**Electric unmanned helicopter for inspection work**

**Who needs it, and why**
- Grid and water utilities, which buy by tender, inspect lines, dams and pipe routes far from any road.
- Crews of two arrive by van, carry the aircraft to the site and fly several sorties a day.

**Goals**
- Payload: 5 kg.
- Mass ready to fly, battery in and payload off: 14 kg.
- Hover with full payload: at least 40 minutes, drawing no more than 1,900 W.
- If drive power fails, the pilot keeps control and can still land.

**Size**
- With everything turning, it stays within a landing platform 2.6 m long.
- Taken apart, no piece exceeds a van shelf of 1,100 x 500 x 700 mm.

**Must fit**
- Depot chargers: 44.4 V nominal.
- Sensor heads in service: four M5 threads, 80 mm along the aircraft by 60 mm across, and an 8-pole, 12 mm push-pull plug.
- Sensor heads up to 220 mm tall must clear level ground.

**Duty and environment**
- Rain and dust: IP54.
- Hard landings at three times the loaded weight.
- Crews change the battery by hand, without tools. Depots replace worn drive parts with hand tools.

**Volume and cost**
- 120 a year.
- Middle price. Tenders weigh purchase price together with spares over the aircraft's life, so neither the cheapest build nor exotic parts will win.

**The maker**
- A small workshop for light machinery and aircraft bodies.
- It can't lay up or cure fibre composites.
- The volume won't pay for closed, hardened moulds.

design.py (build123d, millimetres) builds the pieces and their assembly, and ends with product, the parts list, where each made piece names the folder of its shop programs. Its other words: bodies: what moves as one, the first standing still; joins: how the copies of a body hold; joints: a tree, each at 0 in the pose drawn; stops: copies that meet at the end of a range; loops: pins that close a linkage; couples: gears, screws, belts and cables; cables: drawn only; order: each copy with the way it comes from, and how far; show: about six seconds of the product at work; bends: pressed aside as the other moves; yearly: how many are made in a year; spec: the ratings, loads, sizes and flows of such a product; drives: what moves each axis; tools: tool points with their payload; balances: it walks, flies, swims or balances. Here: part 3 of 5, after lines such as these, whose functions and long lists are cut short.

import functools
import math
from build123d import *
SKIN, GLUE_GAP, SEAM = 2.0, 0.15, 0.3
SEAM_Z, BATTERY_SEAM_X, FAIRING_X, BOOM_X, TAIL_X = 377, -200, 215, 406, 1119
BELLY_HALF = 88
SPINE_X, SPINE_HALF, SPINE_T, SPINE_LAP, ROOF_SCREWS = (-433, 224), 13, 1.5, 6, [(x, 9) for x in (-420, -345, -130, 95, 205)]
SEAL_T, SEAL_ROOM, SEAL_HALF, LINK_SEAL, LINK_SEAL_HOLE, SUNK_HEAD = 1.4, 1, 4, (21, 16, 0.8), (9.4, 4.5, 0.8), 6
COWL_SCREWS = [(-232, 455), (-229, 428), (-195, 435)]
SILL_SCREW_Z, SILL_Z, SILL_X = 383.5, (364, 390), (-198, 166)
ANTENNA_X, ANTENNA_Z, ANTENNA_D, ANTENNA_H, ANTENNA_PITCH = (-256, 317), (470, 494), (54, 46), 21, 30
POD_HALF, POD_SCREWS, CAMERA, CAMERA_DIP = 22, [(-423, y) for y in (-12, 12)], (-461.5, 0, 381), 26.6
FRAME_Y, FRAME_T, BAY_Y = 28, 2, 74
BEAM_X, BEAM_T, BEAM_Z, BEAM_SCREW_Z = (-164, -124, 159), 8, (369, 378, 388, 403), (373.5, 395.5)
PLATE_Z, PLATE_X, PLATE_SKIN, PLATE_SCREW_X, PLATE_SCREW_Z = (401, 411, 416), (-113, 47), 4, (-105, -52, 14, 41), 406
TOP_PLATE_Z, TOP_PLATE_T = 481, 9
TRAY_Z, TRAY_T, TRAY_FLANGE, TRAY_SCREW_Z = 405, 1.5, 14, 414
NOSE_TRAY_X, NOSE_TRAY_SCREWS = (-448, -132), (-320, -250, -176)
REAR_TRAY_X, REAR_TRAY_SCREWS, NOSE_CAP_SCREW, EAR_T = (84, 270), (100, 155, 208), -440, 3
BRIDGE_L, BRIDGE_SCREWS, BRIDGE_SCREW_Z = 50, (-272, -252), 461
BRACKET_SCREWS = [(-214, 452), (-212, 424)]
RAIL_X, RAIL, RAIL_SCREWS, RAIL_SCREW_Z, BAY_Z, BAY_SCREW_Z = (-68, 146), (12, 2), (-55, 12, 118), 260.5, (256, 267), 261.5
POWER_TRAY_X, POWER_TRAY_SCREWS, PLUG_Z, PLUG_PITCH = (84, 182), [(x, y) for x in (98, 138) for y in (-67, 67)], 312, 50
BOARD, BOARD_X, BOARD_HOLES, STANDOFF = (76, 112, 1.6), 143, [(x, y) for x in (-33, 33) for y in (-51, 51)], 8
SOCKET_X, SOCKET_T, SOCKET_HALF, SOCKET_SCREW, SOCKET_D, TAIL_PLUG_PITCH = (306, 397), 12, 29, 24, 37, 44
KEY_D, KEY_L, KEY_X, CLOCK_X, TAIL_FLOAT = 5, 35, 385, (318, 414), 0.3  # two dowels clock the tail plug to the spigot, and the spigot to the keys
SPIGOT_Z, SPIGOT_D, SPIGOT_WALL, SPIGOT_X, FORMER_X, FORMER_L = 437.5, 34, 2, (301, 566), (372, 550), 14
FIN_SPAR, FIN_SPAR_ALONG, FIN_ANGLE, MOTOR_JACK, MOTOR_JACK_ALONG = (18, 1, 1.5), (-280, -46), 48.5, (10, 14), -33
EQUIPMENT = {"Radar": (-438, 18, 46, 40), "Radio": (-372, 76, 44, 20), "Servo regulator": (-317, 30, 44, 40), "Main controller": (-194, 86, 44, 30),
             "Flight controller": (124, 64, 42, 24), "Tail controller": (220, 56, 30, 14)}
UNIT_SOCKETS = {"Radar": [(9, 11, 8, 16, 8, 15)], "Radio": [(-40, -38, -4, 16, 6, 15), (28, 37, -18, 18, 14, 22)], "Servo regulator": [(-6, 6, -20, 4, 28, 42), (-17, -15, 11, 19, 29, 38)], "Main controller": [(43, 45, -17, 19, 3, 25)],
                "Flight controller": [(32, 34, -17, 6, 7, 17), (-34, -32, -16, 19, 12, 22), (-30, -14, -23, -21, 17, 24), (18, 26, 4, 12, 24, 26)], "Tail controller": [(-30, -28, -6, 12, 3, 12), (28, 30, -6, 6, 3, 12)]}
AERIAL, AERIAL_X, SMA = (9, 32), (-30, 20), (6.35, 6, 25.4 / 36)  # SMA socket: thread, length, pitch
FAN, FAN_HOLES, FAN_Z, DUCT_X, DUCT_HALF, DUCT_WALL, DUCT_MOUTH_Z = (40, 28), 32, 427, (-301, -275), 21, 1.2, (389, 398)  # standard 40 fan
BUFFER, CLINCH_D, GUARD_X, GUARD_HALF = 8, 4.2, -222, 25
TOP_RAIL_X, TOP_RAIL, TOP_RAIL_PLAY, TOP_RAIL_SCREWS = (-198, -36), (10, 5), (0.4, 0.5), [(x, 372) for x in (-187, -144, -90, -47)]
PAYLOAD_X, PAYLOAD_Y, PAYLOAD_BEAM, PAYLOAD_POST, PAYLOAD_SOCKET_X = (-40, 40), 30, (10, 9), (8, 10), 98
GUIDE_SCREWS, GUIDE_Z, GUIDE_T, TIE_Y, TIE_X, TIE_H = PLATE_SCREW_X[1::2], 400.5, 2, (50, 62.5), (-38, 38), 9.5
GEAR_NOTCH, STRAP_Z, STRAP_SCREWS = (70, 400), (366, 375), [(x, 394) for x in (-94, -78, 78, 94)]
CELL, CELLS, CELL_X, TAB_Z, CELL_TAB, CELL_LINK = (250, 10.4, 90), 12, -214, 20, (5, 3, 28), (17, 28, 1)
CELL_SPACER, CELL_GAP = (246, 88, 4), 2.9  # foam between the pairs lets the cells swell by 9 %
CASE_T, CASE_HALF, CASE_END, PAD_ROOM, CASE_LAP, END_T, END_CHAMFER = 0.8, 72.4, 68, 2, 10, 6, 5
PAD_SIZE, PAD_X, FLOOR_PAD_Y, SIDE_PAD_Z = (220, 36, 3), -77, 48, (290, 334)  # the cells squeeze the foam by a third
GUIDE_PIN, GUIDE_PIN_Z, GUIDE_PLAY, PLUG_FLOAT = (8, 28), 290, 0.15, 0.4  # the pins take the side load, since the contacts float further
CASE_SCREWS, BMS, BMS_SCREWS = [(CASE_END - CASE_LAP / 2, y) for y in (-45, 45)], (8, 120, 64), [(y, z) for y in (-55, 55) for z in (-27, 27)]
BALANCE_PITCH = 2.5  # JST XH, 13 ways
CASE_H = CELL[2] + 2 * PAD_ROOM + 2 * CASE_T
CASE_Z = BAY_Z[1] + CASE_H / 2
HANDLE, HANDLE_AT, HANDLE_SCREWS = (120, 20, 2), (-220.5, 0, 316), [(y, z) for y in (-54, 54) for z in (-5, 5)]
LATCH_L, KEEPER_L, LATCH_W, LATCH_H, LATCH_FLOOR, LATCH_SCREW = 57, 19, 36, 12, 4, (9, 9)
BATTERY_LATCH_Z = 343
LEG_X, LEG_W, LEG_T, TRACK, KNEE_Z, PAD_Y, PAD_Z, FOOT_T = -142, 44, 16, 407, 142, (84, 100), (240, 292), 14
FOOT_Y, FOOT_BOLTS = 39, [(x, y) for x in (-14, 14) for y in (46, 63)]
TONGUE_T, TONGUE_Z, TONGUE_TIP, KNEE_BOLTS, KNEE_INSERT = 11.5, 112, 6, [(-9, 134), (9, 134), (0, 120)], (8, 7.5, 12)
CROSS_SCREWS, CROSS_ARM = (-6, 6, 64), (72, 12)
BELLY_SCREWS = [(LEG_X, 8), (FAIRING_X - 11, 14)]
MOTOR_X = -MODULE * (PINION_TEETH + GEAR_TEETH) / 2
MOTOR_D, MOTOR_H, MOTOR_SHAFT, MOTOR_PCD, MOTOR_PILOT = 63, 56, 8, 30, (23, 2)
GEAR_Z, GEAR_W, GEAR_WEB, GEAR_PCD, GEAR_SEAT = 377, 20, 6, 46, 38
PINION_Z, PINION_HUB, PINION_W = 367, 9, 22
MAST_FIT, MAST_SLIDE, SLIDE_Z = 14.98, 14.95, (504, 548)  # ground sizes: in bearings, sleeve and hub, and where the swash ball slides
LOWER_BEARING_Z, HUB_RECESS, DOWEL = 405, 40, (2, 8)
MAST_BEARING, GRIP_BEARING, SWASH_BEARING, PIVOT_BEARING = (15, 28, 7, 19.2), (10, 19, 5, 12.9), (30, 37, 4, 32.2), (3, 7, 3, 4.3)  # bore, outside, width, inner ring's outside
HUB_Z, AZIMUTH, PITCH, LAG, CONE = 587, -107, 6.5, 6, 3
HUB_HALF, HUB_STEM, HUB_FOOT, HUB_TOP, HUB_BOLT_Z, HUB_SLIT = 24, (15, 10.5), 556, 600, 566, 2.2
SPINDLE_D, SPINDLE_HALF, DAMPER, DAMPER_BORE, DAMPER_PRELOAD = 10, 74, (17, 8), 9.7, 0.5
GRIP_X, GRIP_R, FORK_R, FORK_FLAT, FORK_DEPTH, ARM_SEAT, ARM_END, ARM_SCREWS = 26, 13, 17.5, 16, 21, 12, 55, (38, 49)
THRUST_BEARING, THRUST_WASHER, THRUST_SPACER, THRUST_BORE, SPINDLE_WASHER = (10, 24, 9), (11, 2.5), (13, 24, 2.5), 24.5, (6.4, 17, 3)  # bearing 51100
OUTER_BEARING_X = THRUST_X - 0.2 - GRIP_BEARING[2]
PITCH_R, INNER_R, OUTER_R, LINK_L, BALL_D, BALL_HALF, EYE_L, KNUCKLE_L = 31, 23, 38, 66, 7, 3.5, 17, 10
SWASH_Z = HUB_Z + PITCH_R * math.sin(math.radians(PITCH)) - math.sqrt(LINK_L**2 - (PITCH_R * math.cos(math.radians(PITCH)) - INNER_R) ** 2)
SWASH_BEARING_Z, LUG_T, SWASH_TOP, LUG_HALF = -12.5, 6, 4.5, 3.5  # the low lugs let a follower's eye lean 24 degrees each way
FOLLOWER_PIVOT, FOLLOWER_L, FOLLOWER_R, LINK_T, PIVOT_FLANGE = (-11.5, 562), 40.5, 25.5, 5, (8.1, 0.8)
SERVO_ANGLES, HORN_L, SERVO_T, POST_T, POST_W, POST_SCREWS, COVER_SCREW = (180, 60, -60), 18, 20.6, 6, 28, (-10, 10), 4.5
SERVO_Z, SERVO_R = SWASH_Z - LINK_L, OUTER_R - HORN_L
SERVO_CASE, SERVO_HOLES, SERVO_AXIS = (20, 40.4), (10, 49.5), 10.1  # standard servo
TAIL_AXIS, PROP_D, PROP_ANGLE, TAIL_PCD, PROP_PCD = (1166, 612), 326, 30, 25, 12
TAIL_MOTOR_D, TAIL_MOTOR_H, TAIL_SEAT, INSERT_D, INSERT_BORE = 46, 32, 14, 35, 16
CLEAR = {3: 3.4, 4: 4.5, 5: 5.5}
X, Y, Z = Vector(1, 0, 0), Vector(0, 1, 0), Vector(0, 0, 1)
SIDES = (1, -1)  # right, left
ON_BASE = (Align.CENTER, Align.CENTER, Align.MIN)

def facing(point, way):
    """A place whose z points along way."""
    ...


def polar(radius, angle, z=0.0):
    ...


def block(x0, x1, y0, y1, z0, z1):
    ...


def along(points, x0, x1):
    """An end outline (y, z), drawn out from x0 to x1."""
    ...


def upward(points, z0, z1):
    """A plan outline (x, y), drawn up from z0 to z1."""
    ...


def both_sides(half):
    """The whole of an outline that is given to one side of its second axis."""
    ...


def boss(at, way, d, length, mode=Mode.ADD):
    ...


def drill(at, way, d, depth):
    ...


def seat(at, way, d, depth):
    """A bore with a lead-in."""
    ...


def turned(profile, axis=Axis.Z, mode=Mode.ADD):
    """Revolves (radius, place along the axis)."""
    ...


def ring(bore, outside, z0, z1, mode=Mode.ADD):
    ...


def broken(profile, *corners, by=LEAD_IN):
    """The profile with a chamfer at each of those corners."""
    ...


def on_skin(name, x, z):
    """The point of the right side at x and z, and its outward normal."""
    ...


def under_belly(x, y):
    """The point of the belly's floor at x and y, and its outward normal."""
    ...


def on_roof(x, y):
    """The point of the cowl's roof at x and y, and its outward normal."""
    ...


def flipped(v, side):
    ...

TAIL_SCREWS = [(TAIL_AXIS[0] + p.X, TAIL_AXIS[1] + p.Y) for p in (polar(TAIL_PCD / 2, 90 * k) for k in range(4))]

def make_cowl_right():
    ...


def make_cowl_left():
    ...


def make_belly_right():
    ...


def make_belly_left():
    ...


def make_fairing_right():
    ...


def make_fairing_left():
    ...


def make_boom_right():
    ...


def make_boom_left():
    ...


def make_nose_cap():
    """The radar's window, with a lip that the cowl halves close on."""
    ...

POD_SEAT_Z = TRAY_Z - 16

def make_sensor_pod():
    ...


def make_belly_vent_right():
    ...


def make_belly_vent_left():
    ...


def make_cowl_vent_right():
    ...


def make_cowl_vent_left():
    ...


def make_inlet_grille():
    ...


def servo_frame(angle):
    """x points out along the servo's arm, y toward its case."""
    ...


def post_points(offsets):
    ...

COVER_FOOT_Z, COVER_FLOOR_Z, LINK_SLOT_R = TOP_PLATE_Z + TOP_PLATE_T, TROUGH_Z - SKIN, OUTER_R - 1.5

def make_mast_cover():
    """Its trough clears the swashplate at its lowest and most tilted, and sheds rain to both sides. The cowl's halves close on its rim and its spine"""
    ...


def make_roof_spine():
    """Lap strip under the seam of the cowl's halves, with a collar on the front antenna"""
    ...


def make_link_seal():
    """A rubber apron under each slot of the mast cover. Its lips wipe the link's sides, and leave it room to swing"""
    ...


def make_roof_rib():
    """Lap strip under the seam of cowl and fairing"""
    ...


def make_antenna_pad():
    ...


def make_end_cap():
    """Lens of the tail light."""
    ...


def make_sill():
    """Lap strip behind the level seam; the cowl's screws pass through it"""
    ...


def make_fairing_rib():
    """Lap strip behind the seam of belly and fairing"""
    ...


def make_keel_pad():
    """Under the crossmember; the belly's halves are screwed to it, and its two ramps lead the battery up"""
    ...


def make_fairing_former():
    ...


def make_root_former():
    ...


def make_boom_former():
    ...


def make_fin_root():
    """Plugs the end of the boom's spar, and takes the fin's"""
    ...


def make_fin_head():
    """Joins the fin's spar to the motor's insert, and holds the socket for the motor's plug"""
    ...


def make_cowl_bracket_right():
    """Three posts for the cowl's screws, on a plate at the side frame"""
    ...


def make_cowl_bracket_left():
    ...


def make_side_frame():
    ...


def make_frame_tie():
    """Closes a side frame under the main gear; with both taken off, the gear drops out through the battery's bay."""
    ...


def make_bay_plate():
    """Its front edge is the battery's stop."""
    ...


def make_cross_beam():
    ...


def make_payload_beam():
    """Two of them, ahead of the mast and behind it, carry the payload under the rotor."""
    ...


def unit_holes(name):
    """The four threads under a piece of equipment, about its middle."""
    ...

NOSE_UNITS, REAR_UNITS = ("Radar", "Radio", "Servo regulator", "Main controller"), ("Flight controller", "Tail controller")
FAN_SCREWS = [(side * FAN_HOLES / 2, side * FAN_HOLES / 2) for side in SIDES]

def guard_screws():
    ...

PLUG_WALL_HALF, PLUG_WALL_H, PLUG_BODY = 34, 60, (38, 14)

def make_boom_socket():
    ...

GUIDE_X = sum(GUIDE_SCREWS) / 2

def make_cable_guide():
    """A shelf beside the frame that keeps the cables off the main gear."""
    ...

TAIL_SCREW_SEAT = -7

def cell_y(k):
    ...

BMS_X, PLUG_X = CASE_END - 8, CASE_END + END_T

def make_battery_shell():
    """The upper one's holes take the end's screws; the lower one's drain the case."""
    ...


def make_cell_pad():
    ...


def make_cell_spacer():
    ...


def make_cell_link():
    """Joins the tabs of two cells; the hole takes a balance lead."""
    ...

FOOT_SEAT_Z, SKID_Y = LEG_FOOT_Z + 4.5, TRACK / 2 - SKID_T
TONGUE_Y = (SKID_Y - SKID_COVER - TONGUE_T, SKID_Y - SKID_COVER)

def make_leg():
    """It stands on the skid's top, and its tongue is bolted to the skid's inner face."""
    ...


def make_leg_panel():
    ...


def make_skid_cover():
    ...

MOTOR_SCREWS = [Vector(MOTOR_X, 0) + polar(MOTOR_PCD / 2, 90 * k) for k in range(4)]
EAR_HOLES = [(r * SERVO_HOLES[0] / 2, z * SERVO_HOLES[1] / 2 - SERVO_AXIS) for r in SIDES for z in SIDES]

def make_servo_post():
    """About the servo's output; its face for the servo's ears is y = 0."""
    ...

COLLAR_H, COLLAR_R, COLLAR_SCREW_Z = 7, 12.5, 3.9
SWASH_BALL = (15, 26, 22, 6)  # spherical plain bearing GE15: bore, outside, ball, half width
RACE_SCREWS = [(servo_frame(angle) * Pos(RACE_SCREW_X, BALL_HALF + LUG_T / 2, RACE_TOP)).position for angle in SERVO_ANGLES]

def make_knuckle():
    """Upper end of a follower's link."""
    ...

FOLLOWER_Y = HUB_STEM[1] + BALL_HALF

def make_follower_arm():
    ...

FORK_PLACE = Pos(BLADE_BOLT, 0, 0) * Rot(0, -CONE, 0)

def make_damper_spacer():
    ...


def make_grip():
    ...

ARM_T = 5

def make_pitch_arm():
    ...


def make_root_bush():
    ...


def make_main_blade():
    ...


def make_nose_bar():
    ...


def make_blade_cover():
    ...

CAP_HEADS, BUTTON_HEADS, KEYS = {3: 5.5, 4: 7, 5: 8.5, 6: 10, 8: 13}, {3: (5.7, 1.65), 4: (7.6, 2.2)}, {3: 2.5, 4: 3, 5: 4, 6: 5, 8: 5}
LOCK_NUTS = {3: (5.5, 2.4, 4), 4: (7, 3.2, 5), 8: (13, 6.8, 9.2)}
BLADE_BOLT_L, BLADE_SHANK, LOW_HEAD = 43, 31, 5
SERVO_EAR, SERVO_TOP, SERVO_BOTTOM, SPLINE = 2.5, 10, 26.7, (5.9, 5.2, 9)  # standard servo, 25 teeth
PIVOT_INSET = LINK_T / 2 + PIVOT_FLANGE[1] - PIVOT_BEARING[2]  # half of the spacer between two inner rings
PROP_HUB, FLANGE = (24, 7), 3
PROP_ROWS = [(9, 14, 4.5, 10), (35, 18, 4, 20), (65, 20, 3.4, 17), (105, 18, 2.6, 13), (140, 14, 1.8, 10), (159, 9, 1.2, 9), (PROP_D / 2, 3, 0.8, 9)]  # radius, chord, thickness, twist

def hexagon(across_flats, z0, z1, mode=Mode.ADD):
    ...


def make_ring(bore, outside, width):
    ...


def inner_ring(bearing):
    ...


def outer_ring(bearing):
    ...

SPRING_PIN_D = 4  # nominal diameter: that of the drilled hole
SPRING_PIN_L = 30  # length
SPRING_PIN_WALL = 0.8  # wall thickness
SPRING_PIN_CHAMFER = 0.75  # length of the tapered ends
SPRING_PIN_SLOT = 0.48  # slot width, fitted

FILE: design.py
def make_spring_pin_pin():
    with BuildPart() as pin:
        with Locations((0, 0, -SPRING_PIN_L / 2)):
            Cylinder(SPRING_PIN_D / 2, SPRING_PIN_L)
            chamfer(pin.edges().filter_by(GeomType.CIRCLE), SPRING_PIN_CHAMFER, 0.5 * SPRING_PIN_WALL)
            Cylinder(SPRING_PIN_D / 2 - SPRING_PIN_WALL, SPRING_PIN_L, mode=Mode.SUBTRACT)
        with Locations((0, -SPRING_PIN_D / 2, -SPRING_PIN_L / 2)):
            Box(SPRING_PIN_SLOT, SPRING_PIN_D, SPRING_PIN_L, mode=Mode.SUBTRACT)
    return pin.part


def make_cap_screw(d, length, head=None):
    head = head or d
    with BuildPart() as part:
        turned(broken([(0, -length), (d / 2, -length), (d / 2, 0), (CAP_HEADS[d] / 2, 0), (CAP_HEADS[d] / 2, head), (0, head)], 1, 4, by=0.1 * d))
        hexagon(KEYS[d], 0.45 * head, head, Mode.SUBTRACT)
    return part.part


def make_button_screw(d, length):
    head, high = BUTTON_HEADS[d]
    with BuildPart() as part:
        turned(broken([(0, -length), (d / 2, -length), (d / 2, 0), (head / 2, 0), (head / 2, 0.15 * high), (0.45 * head, 0.4 * high), (0.21 * head, high), (0, high)], 1, by=0.1 * d))
        hexagon(KEYS[d] - 0.5, 0.4 * high, high, Mode.SUBTRACT)
    return part.part


def make_set_screw(d, length):
    with BuildPart() as part:
        turned(broken([(0, -length), (d / 2, -length), (d / 2, 0), (0, 0)], 1, by=0.12 * d))
        hexagon(d / 2, -2, 0, Mode.SUBTRACT)
    return part.part


def make_stud(way):
    with BuildPart() as part:
        boss((0, 0, 0), way, 3, 10)
    return part.part


def make_tapping_screw():
    with BuildPart() as part:
        turned([(0, -9.5), (0.3, -9.5), (1.45, -7.2), (1.45, 0), (2.75, 0), (2.75, 1.3), (1.8, 2.4), (0, 2.4)])
    return part.part


def make_roof_screw():
    with BuildPart() as part:
        turned([(0, -10), (0.3, -10), (1.5, -7.5), (1.5, 1.5 - SUNK_HEAD / 2), (SUNK_HEAD / 2, 0), (0, 0)])
        hexagon(2, -1.2, 0, Mode.SUBTRACT)
    return part.part


def make_lock_nut(d):
    flats, body, high = LOCK_NUTS[d]
    with BuildPart() as part:
        hexagon(flats, 0, body)
        boss((0, 0, 0), Z, flats - 0.5, high)
        drill((0, 0, 0), Z, d, high)
    return part.part


def make_insert():
    with BuildPart() as part:
        ring(3, 4, -4, 0)
    return part.part


def make_dowel(d, length):
    with BuildPart() as part:
        turned(broken([(0, 0), (d / 2, 0), (d / 2, length), (0, length)], 1, 2, by=0.1 * d))
    return part.part


def make_spacer(height, soft=False):
    """M3 stud below, M3 thread above: a hexagon standoff or a rubber buffer."""
    with BuildPart() as part:
        if soft:
            boss((0, 0, 0), Z, 8, height)
        else:
            hexagon(5.5, 0, height)
        boss((0, 0, 0), -Z, 3, 5)
        drill((0, 0, height), -Z, 3, 5.5)
    return part.part


def make_pivot_outer():
    (outside, width, split), (flange, thick) = PIVOT_BEARING[1:], PIVOT_FLANGE
    with BuildPart() as part:
        ring(split + 0.1, outside, PIVOT_INSET, PIVOT_INSET + width)
        ring(split + 0.1, flange, LINK_T / 2, LINK_T / 2 + thick)
    return part.part


def make_pivot_inner():
    with BuildPart() as part:
        ring(PIVOT_BEARING[0], PIVOT_BEARING[3], PIVOT_INSET, BALL_HALF)
    return part.part


def make_swash_ball():
    bore, _, ball, half = SWASH_BALL
    with BuildPart() as part:
        Sphere(ball / 2)
        Box(ball, ball, 2 * half, mode=Mode.INTERSECT)
        drill((0, 0, -ball), Z, bore, 2 * ball)
    return part.part


def make_swash_seat():
    with BuildPart() as part:
        Cylinder(SWASH_BALL[1] / 2, 2 * SWASH_TOP)
        Sphere(SWASH_BALL[2] / 2 + 0.02, mode=Mode.SUBTRACT)
    return part.part


def make_link_ball():
    """Its bore runs along y."""
    with BuildPart() as part:
        Sphere(BALL_D / 2, rotation=(90, 0, 0))
        boss((0, -BALL_HALF, 0), Y, 4.2, 2 * BALL_HALF)
        drill((0, -BALL_D, 0), Y, 3.1, 2 * BALL_D)
    return part.part


def make_link_eye():
    """Its shank points to -z."""
    with BuildPart() as part:
        turned([(0, -EYE_L), (2.75, -EYE_L), (2.75, -12), (1.75, -8), (1.75, -4), (0, -4)])
        boss((0, -1.75, 0), Y, 11, 3.5)
        Sphere(BALL_D / 2 + 0.02, rotation=(90, 0, 0), mode=Mode.SUBTRACT)
        drill((0, 0, -EYE_L), Z, 3, 7)
    return part.part


ROD_L, STUD_L, ROD_SET = LINK_L - 2 * EYE_L - 2, 7, 1  # each eye stands ROD_SET off the shoulder, and is set by half turns


def make_link_rod():
    """As thick as the guide link, so that one seal fits both."""
    with BuildPart() as part:
        boss((0, 0, 0), Z, LINK_T, ROD_L)
        hexagon(LINK_T, ROD_L / 2 - 3, ROD_L / 2 + 3)
        boss((0, 0, -STUD_L), Z, 3, ROD_L + 2 * STUD_L)
    return part.part


def make_servo_case():
    """About its output, which runs along y; y = 0 is the plane of the link."""
    wide, long = SERVO_CASE
    with BuildPart() as part:
        add(block(-wide / 2, wide / 2, SERVO_T - SERVO_TOP, SERVO_T + SERVO_BOTTOM, -SERVO_AXIS - long / 2, long / 2 - SERVO_AXIS))
        fillet(part.edges().filter_by(Axis.Y), 1.5)
        add(block(-9, 9, SERVO_T - SERVO_EAR, SERVO_T, -SERVO_AXIS - 27.25, 27.25 - SERVO_AXIS))
        boss((0, SPLINE[2], 0), Y, 12, 2)
        drill((0, SPLINE[2], 0), Y, SPLINE[0] + 0.1, 8)
        for x, z in EAR_HOLES:
            drill((x, SERVO_T, z), -Y, CLEAR[3], SERVO_EAR)
    return part.part


def make_servo_output():
    with BuildPart() as part:
        boss((0, SPLINE[1], 0), Y, SPLINE[0], SPLINE[2] + 8 - SPLINE[1])
        drill((0, SPLINE[1], 0), Y, 3, 6)
    return part.part


HORN_T = 5


def make_servo_horn():
    with BuildPart() as part:
        with BuildSketch(Plane.XZ.offset(-BALL_HALF)):
            Circle(5)
            with Locations((HORN_L / 2, 0)):
                SlotCenterToCenter(HORN_L, 7)
        extrude(amount=-HORN_T)
        drill((0, SPLINE[1], 0), Y, SPLINE[0], HORN_T)
        drill((0, 0, 0), Y, 3.2, 10)
        drill((HORN_L, 0, 0), Y, 3, 10)
    return part.part


def make_stator(d, height, foot, shaft, pitch_circle, screw, pilot=None):
    with BuildPart() as part:
        turned([(shaft / 2 + 0.03, 0), (d / 2 - 1, 0), (d / 2 - 1, foot), (d / 2 - 6, foot), (d / 2 - 6, height - 6), (shaft / 2 + 0.03, height - 6)])
        for k in range(4):
            drill(polar(pitch_circle / 2, 90 * k), Z, screw, 7)
        if pilot:
            ring(shaft + 0.06, pilot[0] - 0.04, -pilot[1], 0)
    return part.part


def bell(d, height, foot):
    turned(broken([(0, height - 5.9), (6, height - 5.9), (6, height - 5), (d / 2 - 5.5, height - 5), (d / 2 - 5.5, foot + 0.6), (d / 2, foot + 0.6), (d / 2, height), (0, height)], 6, by=2.5))
    for k in range(6):
        drill(polar(0.31 * d, 60 * k, height), -Z, 0.16 * d, 5)


def make_main_bell():
    reach = PLATE_Z[2] - PINION_Z
    with BuildPart() as part:
        bell(MOTOR_D, MOTOR_H, 6)
        boss((0, 0, -reach), Z, MOTOR_SHAFT, reach + MOTOR_H - 3)
        add(block(-4, 4, 0.5 - MOTOR_SHAFT / 2, -5, -reach, PINION_HUB - reach), mode=Mode.SUBTRACT)  # flat for the set screw
    return part.part


def make_tail_bell():
    with BuildPart() as part:
        bell(TAIL_MOTOR_D, TAIL_MOTOR_H, 4)
        boss((0, 0, 1), Z, 4, TAIL_MOTOR_H + 4)
        for side in SIDES:
            drill((side * PROP_PCD / 2, 0, TAIL_MOTOR_H), -Z, 3, 5.5)
    return part.part


def make_propeller():
    """It lies on z = 0, with one blade along x. Turning about +z it pushes toward -z, against the main rotor's torque."""
    blade = Solid.make_loft([Wire([Edge.make_ellipse(chord / 2, thick / 2, Plane((r, 0, PROP_HUB[1] / 2), x_dir=(0, math.cos(math.radians(twist)), -math.sin(math.radians(twist))), z_dir=X))]) for r, chord, thick, twist in PROP_ROWS])
    with BuildPart() as part:
        boss((0, 0, 0), Z, *PROP_HUB)
        with PolarLocations(0, 3):
            add(blade)
        drill((0, 0, -1), Z, 4.05, 10)
        for side in SIDES:
            drill((side * PROP_PCD / 2, 0, -1), Z, 3.2, 10)
    return part.part


def make_unit(name, ribs=0):
    """A box of electronics on z = 0, with four threads below."""
    length, width, height = EQUIPMENT[name][1:]
    with BuildPart() as part:
        Box(length, width, height, align=ON_BASE)
        fillet(part.edges().filter_by(Axis.Z), 2.5)
        if ribs:
            with Locations((0, 0, height)), GridLocations(0, width / (ribs + 1), 1, ribs):
                Box(length, 2.6, 0.6 * height, mode=Mode.SUBTRACT)
        for x, y in unit_holes(name):
            drill((x, y, 0), Z, 3, 6)
        add([block(*socket) for socket in UNIT_SOCKETS[name]])
        for x in AERIAL_X if name == "Radio" else ():
            boss((x, 0, height / 2), Z, AERIAL[0], height / 2)
            boss((x, 0, height), Z, *SMA[:2])
    return part.part


def make_aerial():
    with BuildPart() as part:
        turned([(SMA[0] / 2, 0), (AERIAL[0] / 2, 0), (AERIAL[0] / 2, 10), (AERIAL[0] / 2 - 1, AERIAL[1], 2), (0, AERIAL[1]), (0, SMA[1] + 1), (SMA[0] / 2, SMA[1] + 1)])
    return part.part


def make_fan():
    """It blows along z."""
    size, depth = FAN
    with BuildPart() as part:
        Box(size, size, depth, align=ON_BASE)
        fillet(part.edges().filter_by(Axis.Z), 3)
        ring(size / 2, size - 2, 0, depth, Mode.SUBTRACT)
        with Locations((0, 0, depth - 2)), PolarLocations(0, 2, 45, 180):
            Box(size, 2, 2, align=ON_BASE)
        with GridLocations(FAN_HOLES, FAN_HOLES, 2, 2):
            Cylinder(1.75, depth, align=ON_BASE, mode=Mode.SUBTRACT)
    return part.part


def make_antenna():
    with BuildPart() as part:
        turned([(0, 0), (ANTENNA_D[0] / 2, 0), (ANTENNA_D[1] / 2, ANTENNA_H, 3), (0, ANTENNA_H)])
        for side in SIDES:
            drill((side * ANTENNA_PITCH / 2, 0, 0), Z, 3, 6)
    return part.part


def make_camera():
    """It looks along z; z = 0 is the outside of the pod."""
    with BuildPart() as part:
        add(block(-7, 7, -7, 7, -12, -SKIN - GLUE_GAP))
        boss((0, 0, -3), Z, 12, 3)
    return part.part


PLUG_FLANGE, PLUG_GAP, POLES, PLUG_NOSE, PLUG_BACK, POLE_D = PLUG_PITCH + 8, 1, (-10, 10), (12.5, 34, 10), 10, 6
JACK_X = POWER_TRAY_X[0] + TRAY_T


def plug_flange(x0, x1):
    add(block(0, FLANGE, -PLUG_FLANGE / 2, PLUG_FLANGE / 2, -PLUG_BODY[1] / 2, PLUG_BODY[1] / 2))
    add(block(x0, x1, -PLUG_BODY[0] / 2, PLUG_BODY[0] / 2, -PLUG_BODY[1] / 2, PLUG_BODY[1] / 2))
    for side in SIDES:
        drill((0, side * PLUG_PITCH / 2, 0), X, CLEAR[3], FLANGE)


def make_battery_plug():
    """The live side: its contacts are sleeves, sunk in the nose."""
    length, width, height = PLUG_NOSE
    with BuildPart() as part:
        plug_flange(-PLUG_BACK, 0)
        add(block(FLANGE, FLANGE + length, -width / 2, width / 2, -height / 2, height / 2))
        chamfer(part.faces().sort_by(Axis.X)[-1].edges(), 1)
        for y in POLES:
            drill((FLANGE + 1, y, 0), X, POLE_D + 2 * PLUG_FLOAT, length)
    return part.part


def make_battery_socket():
    """The dead side: two pins in a shroud."""
    length, width, height = PLUG_NOSE
    front = PLUG_X + FLANGE + PLUG_GAP - JACK_X
    floor = front + length - PLUG_GAP / 2
    with BuildPart() as part:
        plug_flange(front, PLUG_BACK)
        add(block(front, floor, -width / 2 - PLUG_FLOAT, width / 2 + PLUG_FLOAT, -height / 2 - PLUG_FLOAT, height / 2 + PLUG_FLOAT), mode=Mode.SUBTRACT)
        for y in POLES:
            boss((floor, y, 0), -X, POLE_D, length - 2.5)
    return part.part


TAIL_JACK_X, TAIL_JACK_L = SOCKET_X[0] - SOCKET_T / 2, 10
TAIL_PLUG_X, CLOCK_Y = TAIL_JACK_X + TAIL_JACK_L + PLUG_GAP, (SPIGOT_D / 2 - DOWEL[1] - 0.1, SPIGOT_D / 2 - SPIGOT_WALL)


def make_tail_socket():
    with BuildPart() as part:
        add(block(-FLANGE, 0, -TAIL_PLUG_PITCH / 2 - 4, TAIL_PLUG_PITCH / 2 + 4, -12, 12))
        boss((0, 0, 0), X, 24, TAIL_JACK_L)
        for side in SIDES:
            drill((0, side * TAIL_PLUG_PITCH / 2, 0), -X, CLEAR[3], FLANGE)
        for k in range(5):
            seat((TAIL_JACK_L, *tuple(polar(7, 72 * k))[:2]), -X, 3.5 + 2 * TAIL_FLOAT, 9)  # the contacts float
    return part.part


def make_tail_plug():
    d = SPIGOT_D - 2 * SPIGOT_WALL - 0.1
    with BuildPart() as part:
        boss((0, 0, 0), X, d, 14)
        for k in range(5):
            boss((0, *tuple(polar(7, 72 * k))[:2]), -X, 3.5, 8)
        chamfer(part.edges().group_by(Axis.X)[0], 0.8)
        drill((CLOCK_X[0] - TAIL_PLUG_X, d / 2, 0), -Y, DOWEL[0], d / 2 - CLOCK_Y[0])
    return part.part


def make_motor_jack():
    d, length = MOTOR_JACK
    with BuildPart() as part:
        turned([(0, -length), (d / 2, -length), (d / 2, 0), (d / 2 + 1.5, 0), (d / 2 + 1.5, 1), (d / 2 - 1, 1), (d / 2 - 1, -6), (0, -6)])
    return part.part


def make_motor_plug():
    d = MOTOR_JACK[0]
    with BuildPart() as part:
        turned([(0, -5.5), (d / 2 - 1, -5.5), (d / 2 - 1, 1), (d / 2 + 0.5, 1), (d / 2 + 0.5, 12, 2), (0, 12)])
    return part.part


def make_spar(section, start, end):
    side, wall, radius = section
    with BuildPart() as part:
        with BuildSketch():
            RectangleRounded(side, side, radius)
            RectangleRounded(side - 2 * wall, side - 2 * wall, radius - wall, mode=Mode.SUBTRACT)
        extrude(amount=end - start)
    return part.part


def make_cell():
    length, thick, height = CELL_TAB
    with BuildPart() as part:
        Box(*CELL)
        with Locations(*[((CELL[0] + length) / 2, 0, side * TAB_Z) for side in SIDES]):  # folded tabs
            Box(length, thick, height)
    return part.part


def make_handle():
    length, width, thick = HANDLE
    with BuildPart() as part:
        add(along(both_sides([(length / 2, -width / 2, 3), (length / 2, width / 2, 3)]), -thick, 0))
        for y, z in HANDLE_SCREWS:
            drill((0, y, z), -X, CLEAR[3], thick)
    return part.part


def make_payload_post():
    flats, height = PAYLOAD_POST
    with BuildPart() as part:
        hexagon(flats, 0, height)
        boss((0, 0, height), Z, 5, 8)
        drill((0, 0, 0), Z, 5, 8)
    return part.part


def make_protection_board():
    with BuildPart() as part:
        add(block(-1.6, 0, -BMS[1] / 2, BMS[1] / 2, -BMS[2] / 2, BMS[2] / 2))
        add(block(-BMS[0], 0, 10 - BMS[1] / 2, BMS[1] / 2 - 10, 2 - BMS[2] / 2, BMS[2] / 2 - 2))
        add(block(-BMS[0] - 6, -BMS[0], -(CELLS + 2) * BALANCE_PITCH / 2, (CELLS + 2) * BALANCE_PITCH / 2, -3, 3))  # balance socket
        for y, z in BMS_SCREWS:
            drill((0, y, z), -X, 3.2, 2)
    return part.part


def make_clinch_nut():
    with BuildPart() as part:
        turned([(1.5, -0.9), (CLINCH_D / 2, -0.9), (CLINCH_D / 2, 0), (3.15, 0), (3.15, 1.5), (1.5, 1.5)])
    return part.part


def make_grommet():
    with BuildPart() as part:
        turned([(3.5, -2), (7, -2), (7, 0), (5, 0), (5, TRAY_T), (7, TRAY_T), (7, TRAY_T + 2), (3.5, TRAY_T + 2)])
    return part.part

def make_cable_tie():
    """Drawn round the edge of a cable guide and the cables on it."""
    inner, outer = TIE_Y
    with BuildPart() as part:
        add(along([(inner - 1, -1, 1), (outer + 1, -1, 1), (outer + 1, TIE_H + 1, 2.5), (inner - 1, TIE_H + 1, 2.5)], -1.25, 1.25))
        add(along([(inner, 0), (outer, 0), (outer, TIE_H, 1.5), (inner, TIE_H, 1.5)], -2, 2), mode=Mode.SUBTRACT)
        add(block(-2.35, 2.35, inner + 3, inner + 8, TIE_H, TIE_H + 3.6))
    return part.part


def make_disc(d, height):
    with BuildPart() as part:
        boss((0, 0, 0), Z, d, height)
    return part.part


def make_payload_socket():
    """It hangs under z = 0, with its thread above."""
    with BuildPart() as part:
        turned([(0, 6), (6, 6), (6, 0), (7.5, 0), (7.5, -17), (5.5, -17), (5.5, -7), (0, -7)])
    return part.part


def make_panel_nut():
    with BuildPart() as part:
        hexagon(14, 0, 2)
        drill((0, 0, 0), Z, 12, 2)
    return part.part


# A flush draw latch lies on z = 0 and spans the seam at x = 0; its keeper is on the side of -x
LEVER_PIVOT, KEEPER_BAR = (50, 8), (-5, -2)


def latch_tray(way, length):
    add(upward([(way * SEAM / 2, -LATCH_W / 2), (way * length, -LATCH_W / 2, 3), (way * length, LATCH_W / 2, 3), (way * SEAM / 2, LATCH_W / 2)], 0, LATCH_H))
    add(block(0, way * (length - 3), 4 - LATCH_W / 2, LATCH_W / 2 - 4, LATCH_FLOOR, LATCH_H), mode=Mode.SUBTRACT)
    for side in SIDES:
        drill((way * LATCH_SCREW[0], side * LATCH_SCREW[1], 0), Z, CLEAR[3], LATCH_FLOOR)


def make_latch_housing():
    with BuildPart() as part:
        latch_tray(1, LATCH_L)
        boss((LEVER_PIVOT[0], -LATCH_W / 2 + 1, LEVER_PIVOT[1]), Y, 3, LATCH_W - 2)
    return part.part


def make_latch_lever():
    claw = KEEPER_BAR[0]
    with BuildPart() as part:
        add(upward([(claw - 2, -4.8), (13, -4.8), (17, -11.5), (LATCH_L - 4.5, -11.5, 1), (LATCH_L - 4.5, 11.5, 1), (17, 11.5), (13, 4.8), (claw - 2, 4.8)], 9, LATCH_H - 1))
        add(block(claw - 2, claw, -4.8, 4.8, LATCH_FLOOR + 1, 9))
        boss((LEVER_PIVOT[0], -11.5, LEVER_PIVOT[1]), Y, 5.8, 23)
        drill((LEVER_PIVOT[0], -12, LEVER_PIVOT[1]), Y, 3.05, 24)
        add(block(24, 38, -7, 7, LATCH_H - 2, LATCH_H), mode=Mode.SUBTRACT)  # safety catch
    return part.part


def make_latch_keeper():
    with BuildPart() as part:
        latch_tray(-1, KEEPER_L)
        add(block(3 - KEEPER_L, 0, 4 - LATCH_W / 2, LATCH_W / 2 - 4, LATCH_FLOOR - 2, LATCH_H), mode=Mode.SUBTRACT)
    return part.part


def make_keeper_plate():
    with BuildPart() as part:
        add(block(3 - KEEPER_L, -1, 4 - LATCH_W / 2, LATCH_W / 2 - 4, LATCH_FLOOR - 2, LATCH_FLOOR))
        add(block(*KEEPER_BAR, -4.8, 4.8, LATCH_FLOOR, 9))
        for side in SIDES:
            drill((-LATCH_SCREW[0], side * LATCH_SCREW[1], 0), Z, CLEAR[3], LATCH_FLOOR)
    return part.part


# ---- Where the pieces stand
def pointing(start, end, bore):
    """The place of an eye at start whose shank points to end, with its bore near the given direction."""
    back = (Vector(start) - Vector(end)).normalized()
    return Location(Plane(Vector(start), x_dir=Vector(bore).cross(back), z_dir=back))


def point(place, x=0.0, y=0.0, z=0.0):
    return (place * Pos(x, y, z)).position


def plates(y, thick):
    """A flat piece, drawn in x and z, at the right and at the left."""
    return [Pos(0, y + thick, 0) * Rot(90, 0, 0), Pos(0, -y, 0) * Rot(90, 0, 0)]


def elbow():
    """Where a follower's arm and link meet, as x and z in the plane of its blade."""
    pivot, ball, link = Vector(FOLLOWER_PIVOT), Vector(FOLLOWER_R, SWASH_Z), KNUCKLE_L + EYE_L
    span = (ball - pivot).length
    ahead = (FOLLOWER_L**2 - link**2 + span**2) / (2 * span)
    way = (ball - pivot).normalized()
    return pivot + way * ahead + Z.cross(way) * math.sqrt(FOLLOWER_L**2 - ahead**2)


ALONG_X, ALONG_Y = Rot(0, 90, 0), Rot(-90, 0, 0)  # z turned into x, and into y
ROTOR = Rot(0, 0, AZIMUTH)
ARMS = [Rot(0, 0, AZIMUTH + 180 * k) for k in range(2)]
HEADS = [arm * Pos(0, 0, HUB_Z) for arm in ARMS]
GRIPS = [head * Rot(-PITCH, 0, 0) for head in HEADS]
FORKS = [grip * FORK_PLACE for grip in GRIPS]
BLADES = [fork * Rot(0, 0, LAG) for fork in FORKS]
SERVOS = [servo_frame(angle) * Pos(SERVO_R, 0, SERVO_Z) for angle in SERVO_ANGLES]
HORN_ENDS = [servo * Pos(HORN_L, 0, 0) for servo in SERVOS]
RING_ENDS = [servo_frame(angle) * Pos(OUTER_R, 0, SWASH_Z) for angle in SERVO_ANGLES]
ARM_BALLS = [grip * Pos(0, -PITCH_R, 0) * Rot(0, 0, -90) for grip in GRIPS]
PITCH_BALLS = [arm * Pos(0, -INNER_R, SWASH_Z) * Rot(0, 0, -90) for arm in ARMS]
FOLLOWER_BALLS = [arm * Pos(FOLLOWER_R, 0, SWASH_Z) * Rot(0, 0, 90) for arm in ARMS]
FOLLOWERS = [pointing(point(arm, FOLLOWER_PIVOT[0], FOLLOWER_Y, FOLLOWER_PIVOT[1]), point(arm, elbow().X, FOLLOWER_Y, elbow().Y), arm.y_axis.direction) for arm in ARMS]
KNUCKLES = [pointing(point(arm, elbow().X, 0, elbow().Y), ball.position, arm.y_axis.direction) for arm, ball in zip(ARMS, FOLLOWER_BALLS)]
# Links from ball to ball: two servo links and two pitch links. Each ball is screwed on from its -y
LINKS = list(zip(HORN_ENDS[1:] + PITCH_BALLS, RING_ENDS[1:] + ARM_BALLS))
BALLS = [ball for link in LINKS for ball in link] + RING_ENDS[:1] + FOLLOWER_BALLS
BALL_MATES = [ball for link in LINKS for ball in link[::-1]] + HORN_ENDS[:1] + KNUCKLES
EYES = [pointing(ball.position, mate.position, ball.y_axis.direction) for ball, mate in zip(BALLS, BALL_MATES)]
RODS = [EYES[2 * k] * Pos(0, 0, EYE_L + ROD_SET - LINK_L) for k in range(len(LINKS))]
GUIDE = pointing(HORN_ENDS[0].position, RING_ENDS[0].position, HORN_ENDS[0].y_axis.direction)
PIVOTS = [place * Rot(90 * side, 0, 0) for place in [GUIDE] + FOLLOWERS + KNUCKLES for side in SIDES]
MAST_BEARINGS = [Pos(0, 0, LOWER_BEARING_Z), Pos(0, 0, COVER_FOOT_Z - MAST_BEARING[2])]
GRIP_BEARINGS = [head * Pos(x, 0, 0) * ALONG_X for head in HEADS for x in (GRIP_X, OUTER_BEARING_X)]
TAIL = Pos(TAIL_AXIS[0], 0, TAIL_AXIS[1]) * ALONG_Y
TAIL_ROTOR = TAIL * Pos(0, 0, TAIL_SEAT) * Rot(0, 0, -PROP_ANGLE)
LEGS = [Pos(LEG_X, 0, 0), Pos(LEG_X, 0, 0) * Rot(0, 0, 180)]
BRIDGE = Pos(ANTENNA_X[0], 0, ANTENNA_Z[0]) * Rot(180, 0, 0)
LATCHES = [Pos(x, side * y, z) * Rot(-90 * side, 0, 0) for x, y, z in ((BATTERY_SEAM_X, BAY_Y + FRAME_T, BATTERY_LATCH_Z), (BOOM_X, FRAME_Y + FRAME_T, SPIGOT_Z)) for side in SIDES]
CELL_PADS = [place for way, z in zip(SIDES, SIDE_PAD_Z) for side in SIDES  # four in the lower shell, then four in the upper
             for place in (Pos(PAD_X, side * FLOOR_PAD_Y, CASE_Z + way * (CASE_T - CASE_H / 2)) * Rot(90 - 90 * way, 0, 0), Pos(PAD_X, side * (CASE_HALF - CASE_T), z) * Rot(90 * side, 0, 0))]
TAB_END = CELL_X + CELL[0] + CELL_TAB[0]
CELL_LINKS = [Location(Plane((TAB_END, (cell_y(k) + cell_y(k + 1)) / 2, CASE_Z + TAB_Z * (-1) ** k), x_dir=Y, z_dir=X)) for k in range(CELLS - 1)]  # top and bottom tabs in turn
CELL_SPACERS = [Pos(CELL_X + CELL[0] / 2, link.position.Y - CELL_SPACER[2] / 2, CASE_Z) * ALONG_Y for link in CELL_LINKS[1::2]]
CABLE_GUIDES = [Pos(GUIDE_X, 0, GUIDE_Z) * Rot(0, 0, turn) for turn in (0, 180)]
GEAR_SCREWS = [facing(polar(GEAR_PCD / 2, 60 * k, GEAR_Z), -Z) for k in range(6)]
DOWELS = [Pos(p + Z * (z - DOWEL[1] / 2)) for p in post_points([0]) for z in (PLATE_Z[2], TOP_PLATE_Z)] + [Pos(x, y, SPIGOT_Z) * ALONG_Y for x, y in zip(CLOCK_X, CLOCK_Y)]
TRAY_TOP, POWER_TOP = TRAY_Z + TRAY_T, BAY_Z[1] + TRAY_T
PAYLOAD_Z = RAIL_SCREW_Z - PAYLOAD_BEAM[1] / 2 - PAYLOAD_POST[1]
UNITS = {name: Pos(sizes[0], 0, TRAY_TOP + (BUFFER if name == "Flight controller" else 0)) for name, sizes in EQUIPMENT.items()}


def in_latch(place, way):
    return [place * Pos(way * LATCH_SCREW[0], side * LATCH_SCREW[1], 0) for side in SIDES]


def from_sides(y, points):
    """Screws that go in from the right and from the left."""
    return [facing((x, side * y, z), Y * side) for side in SIDES for x, z in points]


def inside(y, points, sides=SIDES):
    """Clinch nuts on the inner faces at the right and at the left."""
    return [facing((x, side * y, z), -Y * side) for side in sides for x, z in points]


def on_ball(place):
    return place * Pos(0, -BALL_HALF, 0) * Rot(90, 0, 0)


def under_units(names):
    return [facing((EQUIPMENT[name][0] + x, y, TRAY_Z), -Z) for name in names for x, y in unit_holes(name)]


def on_cowl(side):
    return [facing(flipped(p, side), flipped(normal, side)) for p, normal in (on_skin("cowl", x, z) for x, z in COWL_SCREWS)]


@functools.cache
def fixings():
    """Each set of screws or nuts: its piece and its places."""
    frame, flange, bay, floor, raised = FRAME_Y + FRAME_T, FRAME_Y - TRAY_T, BAY_Y + FRAME_T, PLATE_Z[2] - PLATE_SKIN, Pos(0, 0, LATCH_FLOOR)
    sets = {
        "motor": ("Cap screw M4x10", [facing(p + Z * floor, -Z) for p in MOTOR_SCREWS]),
        "pinion": ("Set screw M4x4", [facing((MOTOR_X, -MOTOR_SHAFT / 2 - 3.5, PINION_Z + PINION_HUB / 2), -Y)]),
        "post feet": ("Cap screw M3x10", [facing(p + Z * floor, -Z) for p in post_points(POST_SCREWS)]),
        "top plate": ("Cap screw M3x10", [Pos(p + Z * (TOP_PLATE_Z + PLATE_SKIN)) for p in post_points(POST_SCREWS)]),
        "collar": ("Set screw M3x5", [arm * Pos(MAST_FIT / 2 + 5, 0, COVER_FOOT_Z + COLLAR_SCREW_Z) * ALONG_X for arm in ARMS]),
        "gear washers": ("Washer M3", GEAR_SCREWS),
        "gear": ("Cap screw M3x12", [place * Pos(0, 0, 0.5) for place in GEAR_SCREWS]),
        "main plate": ("Button screw M3x8", from_sides(frame, [(x, PLATE_SCREW_Z) for x in PLATE_SCREW_X if x not in GUIDE_SCREWS])),
        "cable guides": ("Button screw M3x10", from_sides(frame + GUIDE_T, [(x, PLATE_SCREW_Z) for x in GUIDE_SCREWS])),
        "frame ties": ("Button screw M3x6", from_sides(frame + FRAME_T, STRAP_SCREWS)),
        "nose tray nuts": ("Clinch nut", inside(flange, [(x, TRAY_SCREW_Z) for x in (NOSE_CAP_SCREW, *NOSE_TRAY_SCREWS)]) + [Pos(x, y, TRAY_TOP) for x, y in POD_SCREWS]),
        "rear tray nuts": ("Clinch nut", inside(flange, [(x, TRAY_SCREW_Z) for x in REAR_TRAY_SCREWS])),
        "bridge nuts": ("Clinch nut", inside(flange, [(x, BRIDGE_SCREW_Z) for x in BRIDGE_SCREWS])),
        "power tray nuts": ("Clinch nut", [facing((POWER_TRAY_X[0], side * PLUG_PITCH / 2, PLUG_Z), -X) for side in SIDES] + [facing((BOARD_X + x, y, BAY_Z[1]), -Z) for x, y in BOARD_HOLES]),
        "nose cap": ("Button screw M3x6", from_sides(FRAME_Y + EAR_T, [(NOSE_CAP_SCREW, TRAY_SCREW_Z)])),
        "belly": ("Tapping screw", [facing(*(flipped(v, side) for v in under_belly(*spot))) for side in SIDES for spot in BELLY_SCREWS]),
        "beams": ("Button screw M4x10", from_sides(frame, [(x, BEAM_SCREW_Z[1]) for x in BEAM_X])),
        "nose units": ("Button screw M3x6", [place for place in under_units(NOSE_UNITS) if (round(place.position.X), round(place.position.Y)) not in guard_screws()]),
        "guard": ("Button screw M3x8", [facing((x, y, TRAY_Z - TRAY_T), -Z) for x, y in guard_screws()]),
        "rear units": ("Button screw M3x6", under_units(REAR_UNITS)),
        "antenna": ("Button screw M3x6", [BRIDGE * Pos(side * ANTENNA_PITCH / 2, 0, TRAY_T) for side in SIDES]),
        "trays": ("Button screw M3x6", from_sides(frame, [(x, TRAY_SCREW_Z) for x in NOSE_TRAY_SCREWS + REAR_TRAY_SCREWS] + [(x, BRIDGE_SCREW_Z) for x in BRIDGE_SCREWS])),
        "tail socket": ("Button screw M3x8", [facing((TAIL_JACK_X - FLANGE, side * TAIL_PLUG_PITCH / 2, SPIGOT_Z), -X) for side in SIDES]),
        "sockets": ("Button screw M3x8", from_sides(frame, [(x, SPIGOT_Z + way * SOCKET_SCREW) for x in SOCKET_X for way in SIDES])),
        "brackets": ("Button screw M3x8", from_sides(frame + 3, BRACKET_SCREWS)),
        "bay plates": ("Button screw M4x10", from_sides(bay, [(x, BEAM_SCREW_Z[0]) for x in BEAM_X])),
        "crossmember": ("Button screw M4x10", from_sides(bay, [(LEG_X + x, BAY_SCREW_Z) for x in CROSS_SCREWS])),
        "rails": ("Button screw M3x6", from_sides(bay, [(x, RAIL_SCREW_Z) for x in RAIL_SCREWS])),
        "battery socket": ("Button screw M3x6", [facing((JACK_X + FLANGE, side * PLUG_PITCH / 2, PLUG_Z), X) for side in SIDES]),
        "power tray": ("Button screw M3x6", [Pos(x, y, POWER_TOP) for x, y in POWER_TRAY_SCREWS]),
        "board": ("Button screw M3x6", [Pos(BOARD_X + x, y, POWER_TOP + STANDOFF + BOARD[2]) for x, y in BOARD_HOLES]),
        "feet": ("Cap screw M4x20", [leg * facing((x, y, FOOT_SEAT_Z), -Z) for leg in LEGS for x, y in FOOT_BOLTS]),
        "mast cover": ("Button screw M3x10", [Pos(p + Z * (COVER_FOOT_Z + 4)) for p in post_points([COVER_SCREW])]),
        "cowl": ("Tapping screw", on_cowl(1) + on_cowl(-1)),
        "roof": ("Roof screw", [facing(*(flipped(v, side) for v in on_roof(*spot))) for side in SIDES for spot in ROOF_SCREWS]),
        "sills": ("Button screw M3x10", from_sides(BELLY_HALF, [(x, SILL_SCREW_Z) for x in BEAM_X[::2]])),
        "pod": ("Cap screw M3x20", [facing((x, y, POD_SEAT_Z), -Z) for x, y in POD_SCREWS]),
        "spindle": ("Cap screw M6x16", [head * Pos(SPINDLE_HALF + SPINDLE_WASHER[2], 0, 0) * ALONG_X for head in HEADS]),
        "head button": ("Button screw M3x8", [Pos(0, 0, HUB_TOP + 2)]),
        "followers": ("Button screw M3x12", [place * Pos(0, BALL_HALF, 0) * ALONG_Y for place in FOLLOWERS]),
        "follower balls": ("Button screw M3x12", [on_ball(place) for place in FOLLOWER_BALLS]),
        "pitch balls": ("Button screw M3x12", [on_ball(place) for place in PITCH_BALLS]),
        "ring balls": ("Button screw M3x12", [on_ball(place) for place in RING_ENDS]),
        "race washers": ("Washer M3", [Pos(p + Z * SWASH_Z) for p in RACE_SCREWS]),
        "race": ("Button screw M3x6", [Pos(p + Z * (SWASH_Z + 0.5)) for p in RACE_SCREWS]),
        "hub bolt": ("Hub bolt", [ROTOR * facing((HUB_STEM[0], 0, HUB_BOLT_Z), X)]),
        "hub nut": ("Lock nut M4", [ROTOR * facing((-HUB_STEM[0], 0, HUB_BOLT_Z), -X)]),
        "tail motor": ("Cap screw M3x25", [facing((x, TAIL_SCREW_SEAT, z), -Y) for x, z in TAIL_SCREWS]),
        "propeller": ("Cap screw M3x12", [TAIL_ROTOR * Pos(side * PROP_PCD / 2, 0, TAIL_MOTOR_H + PROP_HUB[1]) for side in SIDES]),
        "battery plug": ("Tapping screw", [facing((PLUG_X + FLANGE, side * PLUG_PITCH / 2, PLUG_Z), X) for side in SIDES]),
        "protection board": ("Tapping screw", [facing((BMS_X - 1.6, y, CASE_Z + z), -X) for y, z in BMS_SCREWS]),
        "battery end": ("Tapping screw", [Pos(x, y, CASE_Z + CASE_H / 2) for x, y in CASE_SCREWS]),
        "battery inserts": ("Insert", [place for latch in LATCHES[:2] for place in in_latch(latch, -1)] + [facing(Vector(HANDLE_AT) + Vector(0, y, z), -X) for y, z in HANDLE_SCREWS]),
        "handle": ("Button screw M3x6", [facing(Vector(HANDLE_AT) + Vector(-HANDLE[2], y, z), -X) for y, z in HANDLE_SCREWS]),
        "duct inserts": ("Insert", [facing((DUCT_X[1], y, FAN_Z + z), X) for y, z in FAN_SCREWS]),
        "fan": ("Cap screw M3x35", [facing((DUCT_X[1] + FAN[1], y, FAN_Z + z), X) for y, z in FAN_SCREWS]),
        "top rails": ("Tapping screw", from_sides(bay, TOP_RAIL_SCREWS)),
        "payload beams": ("Button screw M4x12", from_sides(bay, [(x, RAIL_SCREW_Z) for x in PAYLOAD_X])),
        "boom inserts": ("Insert", [place for latch in LATCHES[2:] for place in in_latch(latch, 1)]),
        "battery keepers": ("Button screw M3x8", [place * raised for latch in LATCHES[:2] for place in in_latch(latch, -1)]),
        "boom keepers": ("Button screw M3x12", [place * raised for latch in LATCHES[2:] for place in in_latch(latch, -1)]),
        "battery latches": ("Lock nut M3", [place * raised for latch in LATCHES[:2] for place in in_latch(latch, 1)]),
        "boom latches": ("Button screw M3x8", [place * raised for latch in LATCHES[2:] for place in in_latch(latch, 1)])}
    for k, servo in enumerate(SERVOS):
        sets["ears", k] = ("Button screw M3x8", [servo * facing((x, SERVO_T - SERVO_EAR, z), -Y) for x, z in EAR_HOLES])
        sets["horn", k] = ("Button screw M3x6", [servo * facing((0, BALL_HALF, 0), -Y)])
        sets["horn ball", k] = ("Button screw M3x12", [on_ball(HORN_ENDS[k])])
    for k in range(2):
        side = SIDES[k]
        sets["frame nuts", k] = ("Clinch nut", inside(FRAME_Y, BRACKET_SCREWS + STRAP_SCREWS, [side]))
        sets["rail nuts", k] = ("Clinch nut", inside(BAY_Y - RAIL[1], [(x, RAIL_SCREW_Z) for x in RAIL_SCREWS], [side]) + [facing((x, y, BAY_Z[1] - RAIL[1]), -Z) for x, y in POWER_TRAY_SCREWS if y * side > 0])
        sets["latch studs", k] = ("Clinch stud", [place * Pos(0, 0, -FRAME_T) for place in in_latch(LATCHES[k], 1)])
        for tag, piece, y in (("knee inserts", "Knee insert", SKID_Y), ("knee washers", "Washer M5", TONGUE_Y[0]), ("knee", "Cap screw M5x25", TONGUE_Y[0] - 1)):
            sets[tag, k] = (piece, [LEGS[k] * facing((x, y, z), -Y) for x, z in KNEE_BOLTS])
        sets["pitch arm", k] = ("Cap screw M3x10", [GRIPS[k] * facing((x, -ARM_SEAT - ARM_T, 0), -Y) for x in ARM_SCREWS])
        sets["arm ball", k] = ("Button screw M3x12", [on_ball(ARM_BALLS[k])])
        sets["elbow", k] = ("Button screw M3x12", [on_ball(KNUCKLES[k])])
        sets["blade bolt", k] = ("Blade bolt", [FORKS[k] * Pos(0, 0, FORK_FLAT)])
        sets["blade nut", k] = ("Lock nut M8", [FORKS[k] * facing((0, 0, -FORK_FLAT), -Z)])
    return sets


def places(piece):
    return [place for name, spots in fixings().values() if name == piece for place in spots]


def copies(piece, *numbers):
    return [f"{piece}-{n}" for n in numbers]


def fixed(*tags):
    """The names of the copies in those sets."""
    names, counts = {}, {}
    for tag, (piece, spots) in fixings().items():
        first = counts.get(piece, 0)
        counts[piece] = first + len(spots)
        names[tag] = copies(piece, *range(first + 1, counts[piece] + 1))
    return [name for tag in tags for name in names[tag]]


if __name__ == "__main__":
    sill = make_sill()
    link_seal = make_link_seal()
    side_frame = make_side_frame()
    frame_tie = make_frame_tie()
    bay_plate = make_bay_plate()
    cross_beam = make_cross_beam()
    boom_socket = make_boom_socket()
    battery_shell = make_battery_shell()
    cable_guide = make_cable_guide()
    cell_pad = make_cell_pad()
    cell_spacer = make_cell_spacer()
    cell_link = make_cell_link()
    payload_beam = make_payload_beam()
    leg = make_leg()
    leg_panel = make_leg_panel()
    skid_cover = make_skid_cover()
    servo_post = make_servo_post()
    knuckle = make_knuckle()
    follower_arm = make_follower_arm()
    damper_spacer = make_damper_spacer()
    grip = make_grip()
    pitch_arm = make_pitch_arm()
    root_bush = make_root_bush()
    main_blade = make_main_blade()
    blade_cover = make_blade_cover()
    nose_bar = make_nose_bar()
    servo_case = make_servo_case()
    servo_output = make_servo_output()
    servo_horn = make_servo_horn()
    link_ball = make_link_ball()
    link_eye = make_link_eye()
    link_rod = make_link_rod()
    link_stud = make_stud(-Z)
    pivot_bearing_inner = make_pivot_inner()
    pivot_spacer = make_ring(PIVOT_BEARING[0] + 0.1, PIVOT_BEARING[3], 2 * PIVOT_INSET)
    pivot_bearing_outer = make_pivot_outer()
    mast_bearing_inner = inner_ring(MAST_BEARING)
    mast_bearing_outer = outer_ring(MAST_BEARING)
    grip_bearing_inner = inner_ring(GRIP_BEARING)
    grip_bearing_outer = outer_ring(GRIP_BEARING)
    thrust_spacer = make_ring(*THRUST_SPACER)
    thrust_bearing_cage = make_ring(THRUST_WASHER[0], THRUST_BEARING[1], THRUST_BEARING[2] - THRUST_WASHER[1])
    thrust_bearing_race = make_ring(*THRUST_BEARING[:2], THRUST_WASHER[1])
    spindle_washer = make_ring(*SPINDLE_WASHER)
    head_damper = make_ring(DAMPER_BORE, DAMPER[0], DAMPER[1] + DAMPER_PRELOAD)
    clinch_nut = make_clinch_nut()
    clinch_stud = make_stud(Z)
    boom_key = make_dowel(KEY_D, KEY_L)
    dowel = make_dowel(*DOWEL)
    cable_tie = make_cable_tie()
    buffer = make_spacer(BUFFER, soft=True)
    standoff = make_spacer(STANDOFF)
    antenna = make_antenna()
    aerial = make_aerial()
    payload_post = make_payload_post()
    cell = make_cell()
    latch_housing = make_latch_housing()
    latch_lever = make_latch_lever()
    latch_keeper = make_latch_keeper()
    keeper_plate = make_keeper_plate()
    cap_screw_m3x10 = make_cap_screw(3, 10)
    cap_screw_m3x12 = make_cap_screw(3, 12)
    cap_screw_m3x20 = make_cap_screw(3, 20)
    cap_screw_m3x25 = make_cap_screw(3, 25)
    cap_screw_m3x35 = make_cap_screw(3, 35)
    cap_screw_m4x10 = make_cap_screw(4, 10)
    cap_screw_m4x20 = make_cap_screw(4, 20)
    cap_screw_m5x25 = make_cap_screw(5, 25)
    hub_bolt = make_cap_screw(4, 36)
    cap_screw_m6x16 = make_cap_screw(6, 16)
    button_screw_m3x6 = make_button_screw(3, 6)
    button_screw_m3x8 = make_button_screw(3, 8)
    button_screw_m3x10 = make_button_screw(3, 10)
    button_screw_m3x12 = make_button_screw(3, 12)
    button_screw_m4x10 = make_button_screw(4, 10)
    button_screw_m4x12 = make_button_screw(4, 12)
    set_screw_m3x5 = make_set_screw(3, 5)
    set_screw_m4x4 = make_set_screw(4, 4)
    blade_bolt = make_cap_screw(8, BLADE_BOLT_L, LOW_HEAD)
    washer_m3 = make_ring(3.2, 7, 0.5)
    washer_m5 = make_ring(5.3, 10, 1)
    lock_nut_m3 = make_lock_nut(3)
    lock_nut_m4 = make_lock_nut(4)
    lock_nut_m8 = make_lock_nut(8)
    tapping_screw = make_tapping_screw()
    roof_screw = make_roof_screw()
    knee_insert = make_ring(5, KNEE_INSERT[0], KNEE_INSERT[2])
    insert = make_insert()
    assembly = Compound(children=[
        Location() * make_cowl_right(),  # Cowl right-1
        Location() * make_cowl_left(),  # Cowl left-1
        Location() * make_belly_right(),  # Belly right-1
        Location() * make_belly_left(),  # Belly left-1
        Location() * make_fairing_right(),  # Fairing right-1
        Location() * make_fairing_left(),  # Fairing left-1
        Location() * make_boom_right(),  # Boom right-1
        Location() * make_boom_left(),  # Boom left-1
        Location() * make_nose_cap(),  # Nose cap-1
        Location() * make_sensor_pod(),  # Sensor pod-1
        Location() * make_belly_vent_right(),  # Belly vent right-1
        Location() * make_belly_vent_left(),  # Belly vent left-1
        Location() * make_cowl_vent_right(),  # Cowl vent right-1
        Location() * make_cowl_vent_left(),  # Cowl vent left-1
        Location() * make_inlet_grille(),  # Inlet grille-1
        Location() * make_mast_cover(),  # Mast cover-1
        Location() * make_roof_spine(),  # Roof spine-1
        Location() * make_roof_rib(),  # Roof rib-1
        *[servo_frame(angle) * Pos(LINK_SLOT_R, 0, COVER_FLOOR_Z - LINK_SEAL[2]) * link_seal for angle in SERVO_ANGLES],  # Link seal
        Location() * make_antenna_pad(),  # Antenna pad-1
        Location() * make_end_cap(),  # End cap-1
        *[place * sill for place in plates(BELLY_HALF - 2 * SKIN - GLUE_GAP, SKIN)],  # Sill
        Location() * make_fairing_rib(),  # Fairing rib-1
        Location() * make_keel_pad(),  # Keel pad-1
        Location() * make_fairing_former(),  # Fairing former-1
        Location() * make_root_former(),  # Root former-1
        Location() * make_boom_former(),  # Boom former-1
        Location() * make_fin_root(),  # Fin root-1
        Location() * make_fin_head(),  # Fin head-1
        Location() * make_cowl_bracket_right(),  # Cowl bracket right-1
        Location() * make_cowl_bracket_left(),  # Cowl bracket left-1
        *[place * side_frame for place in plates(FRAME_Y, FRAME_T)],  # Side frame
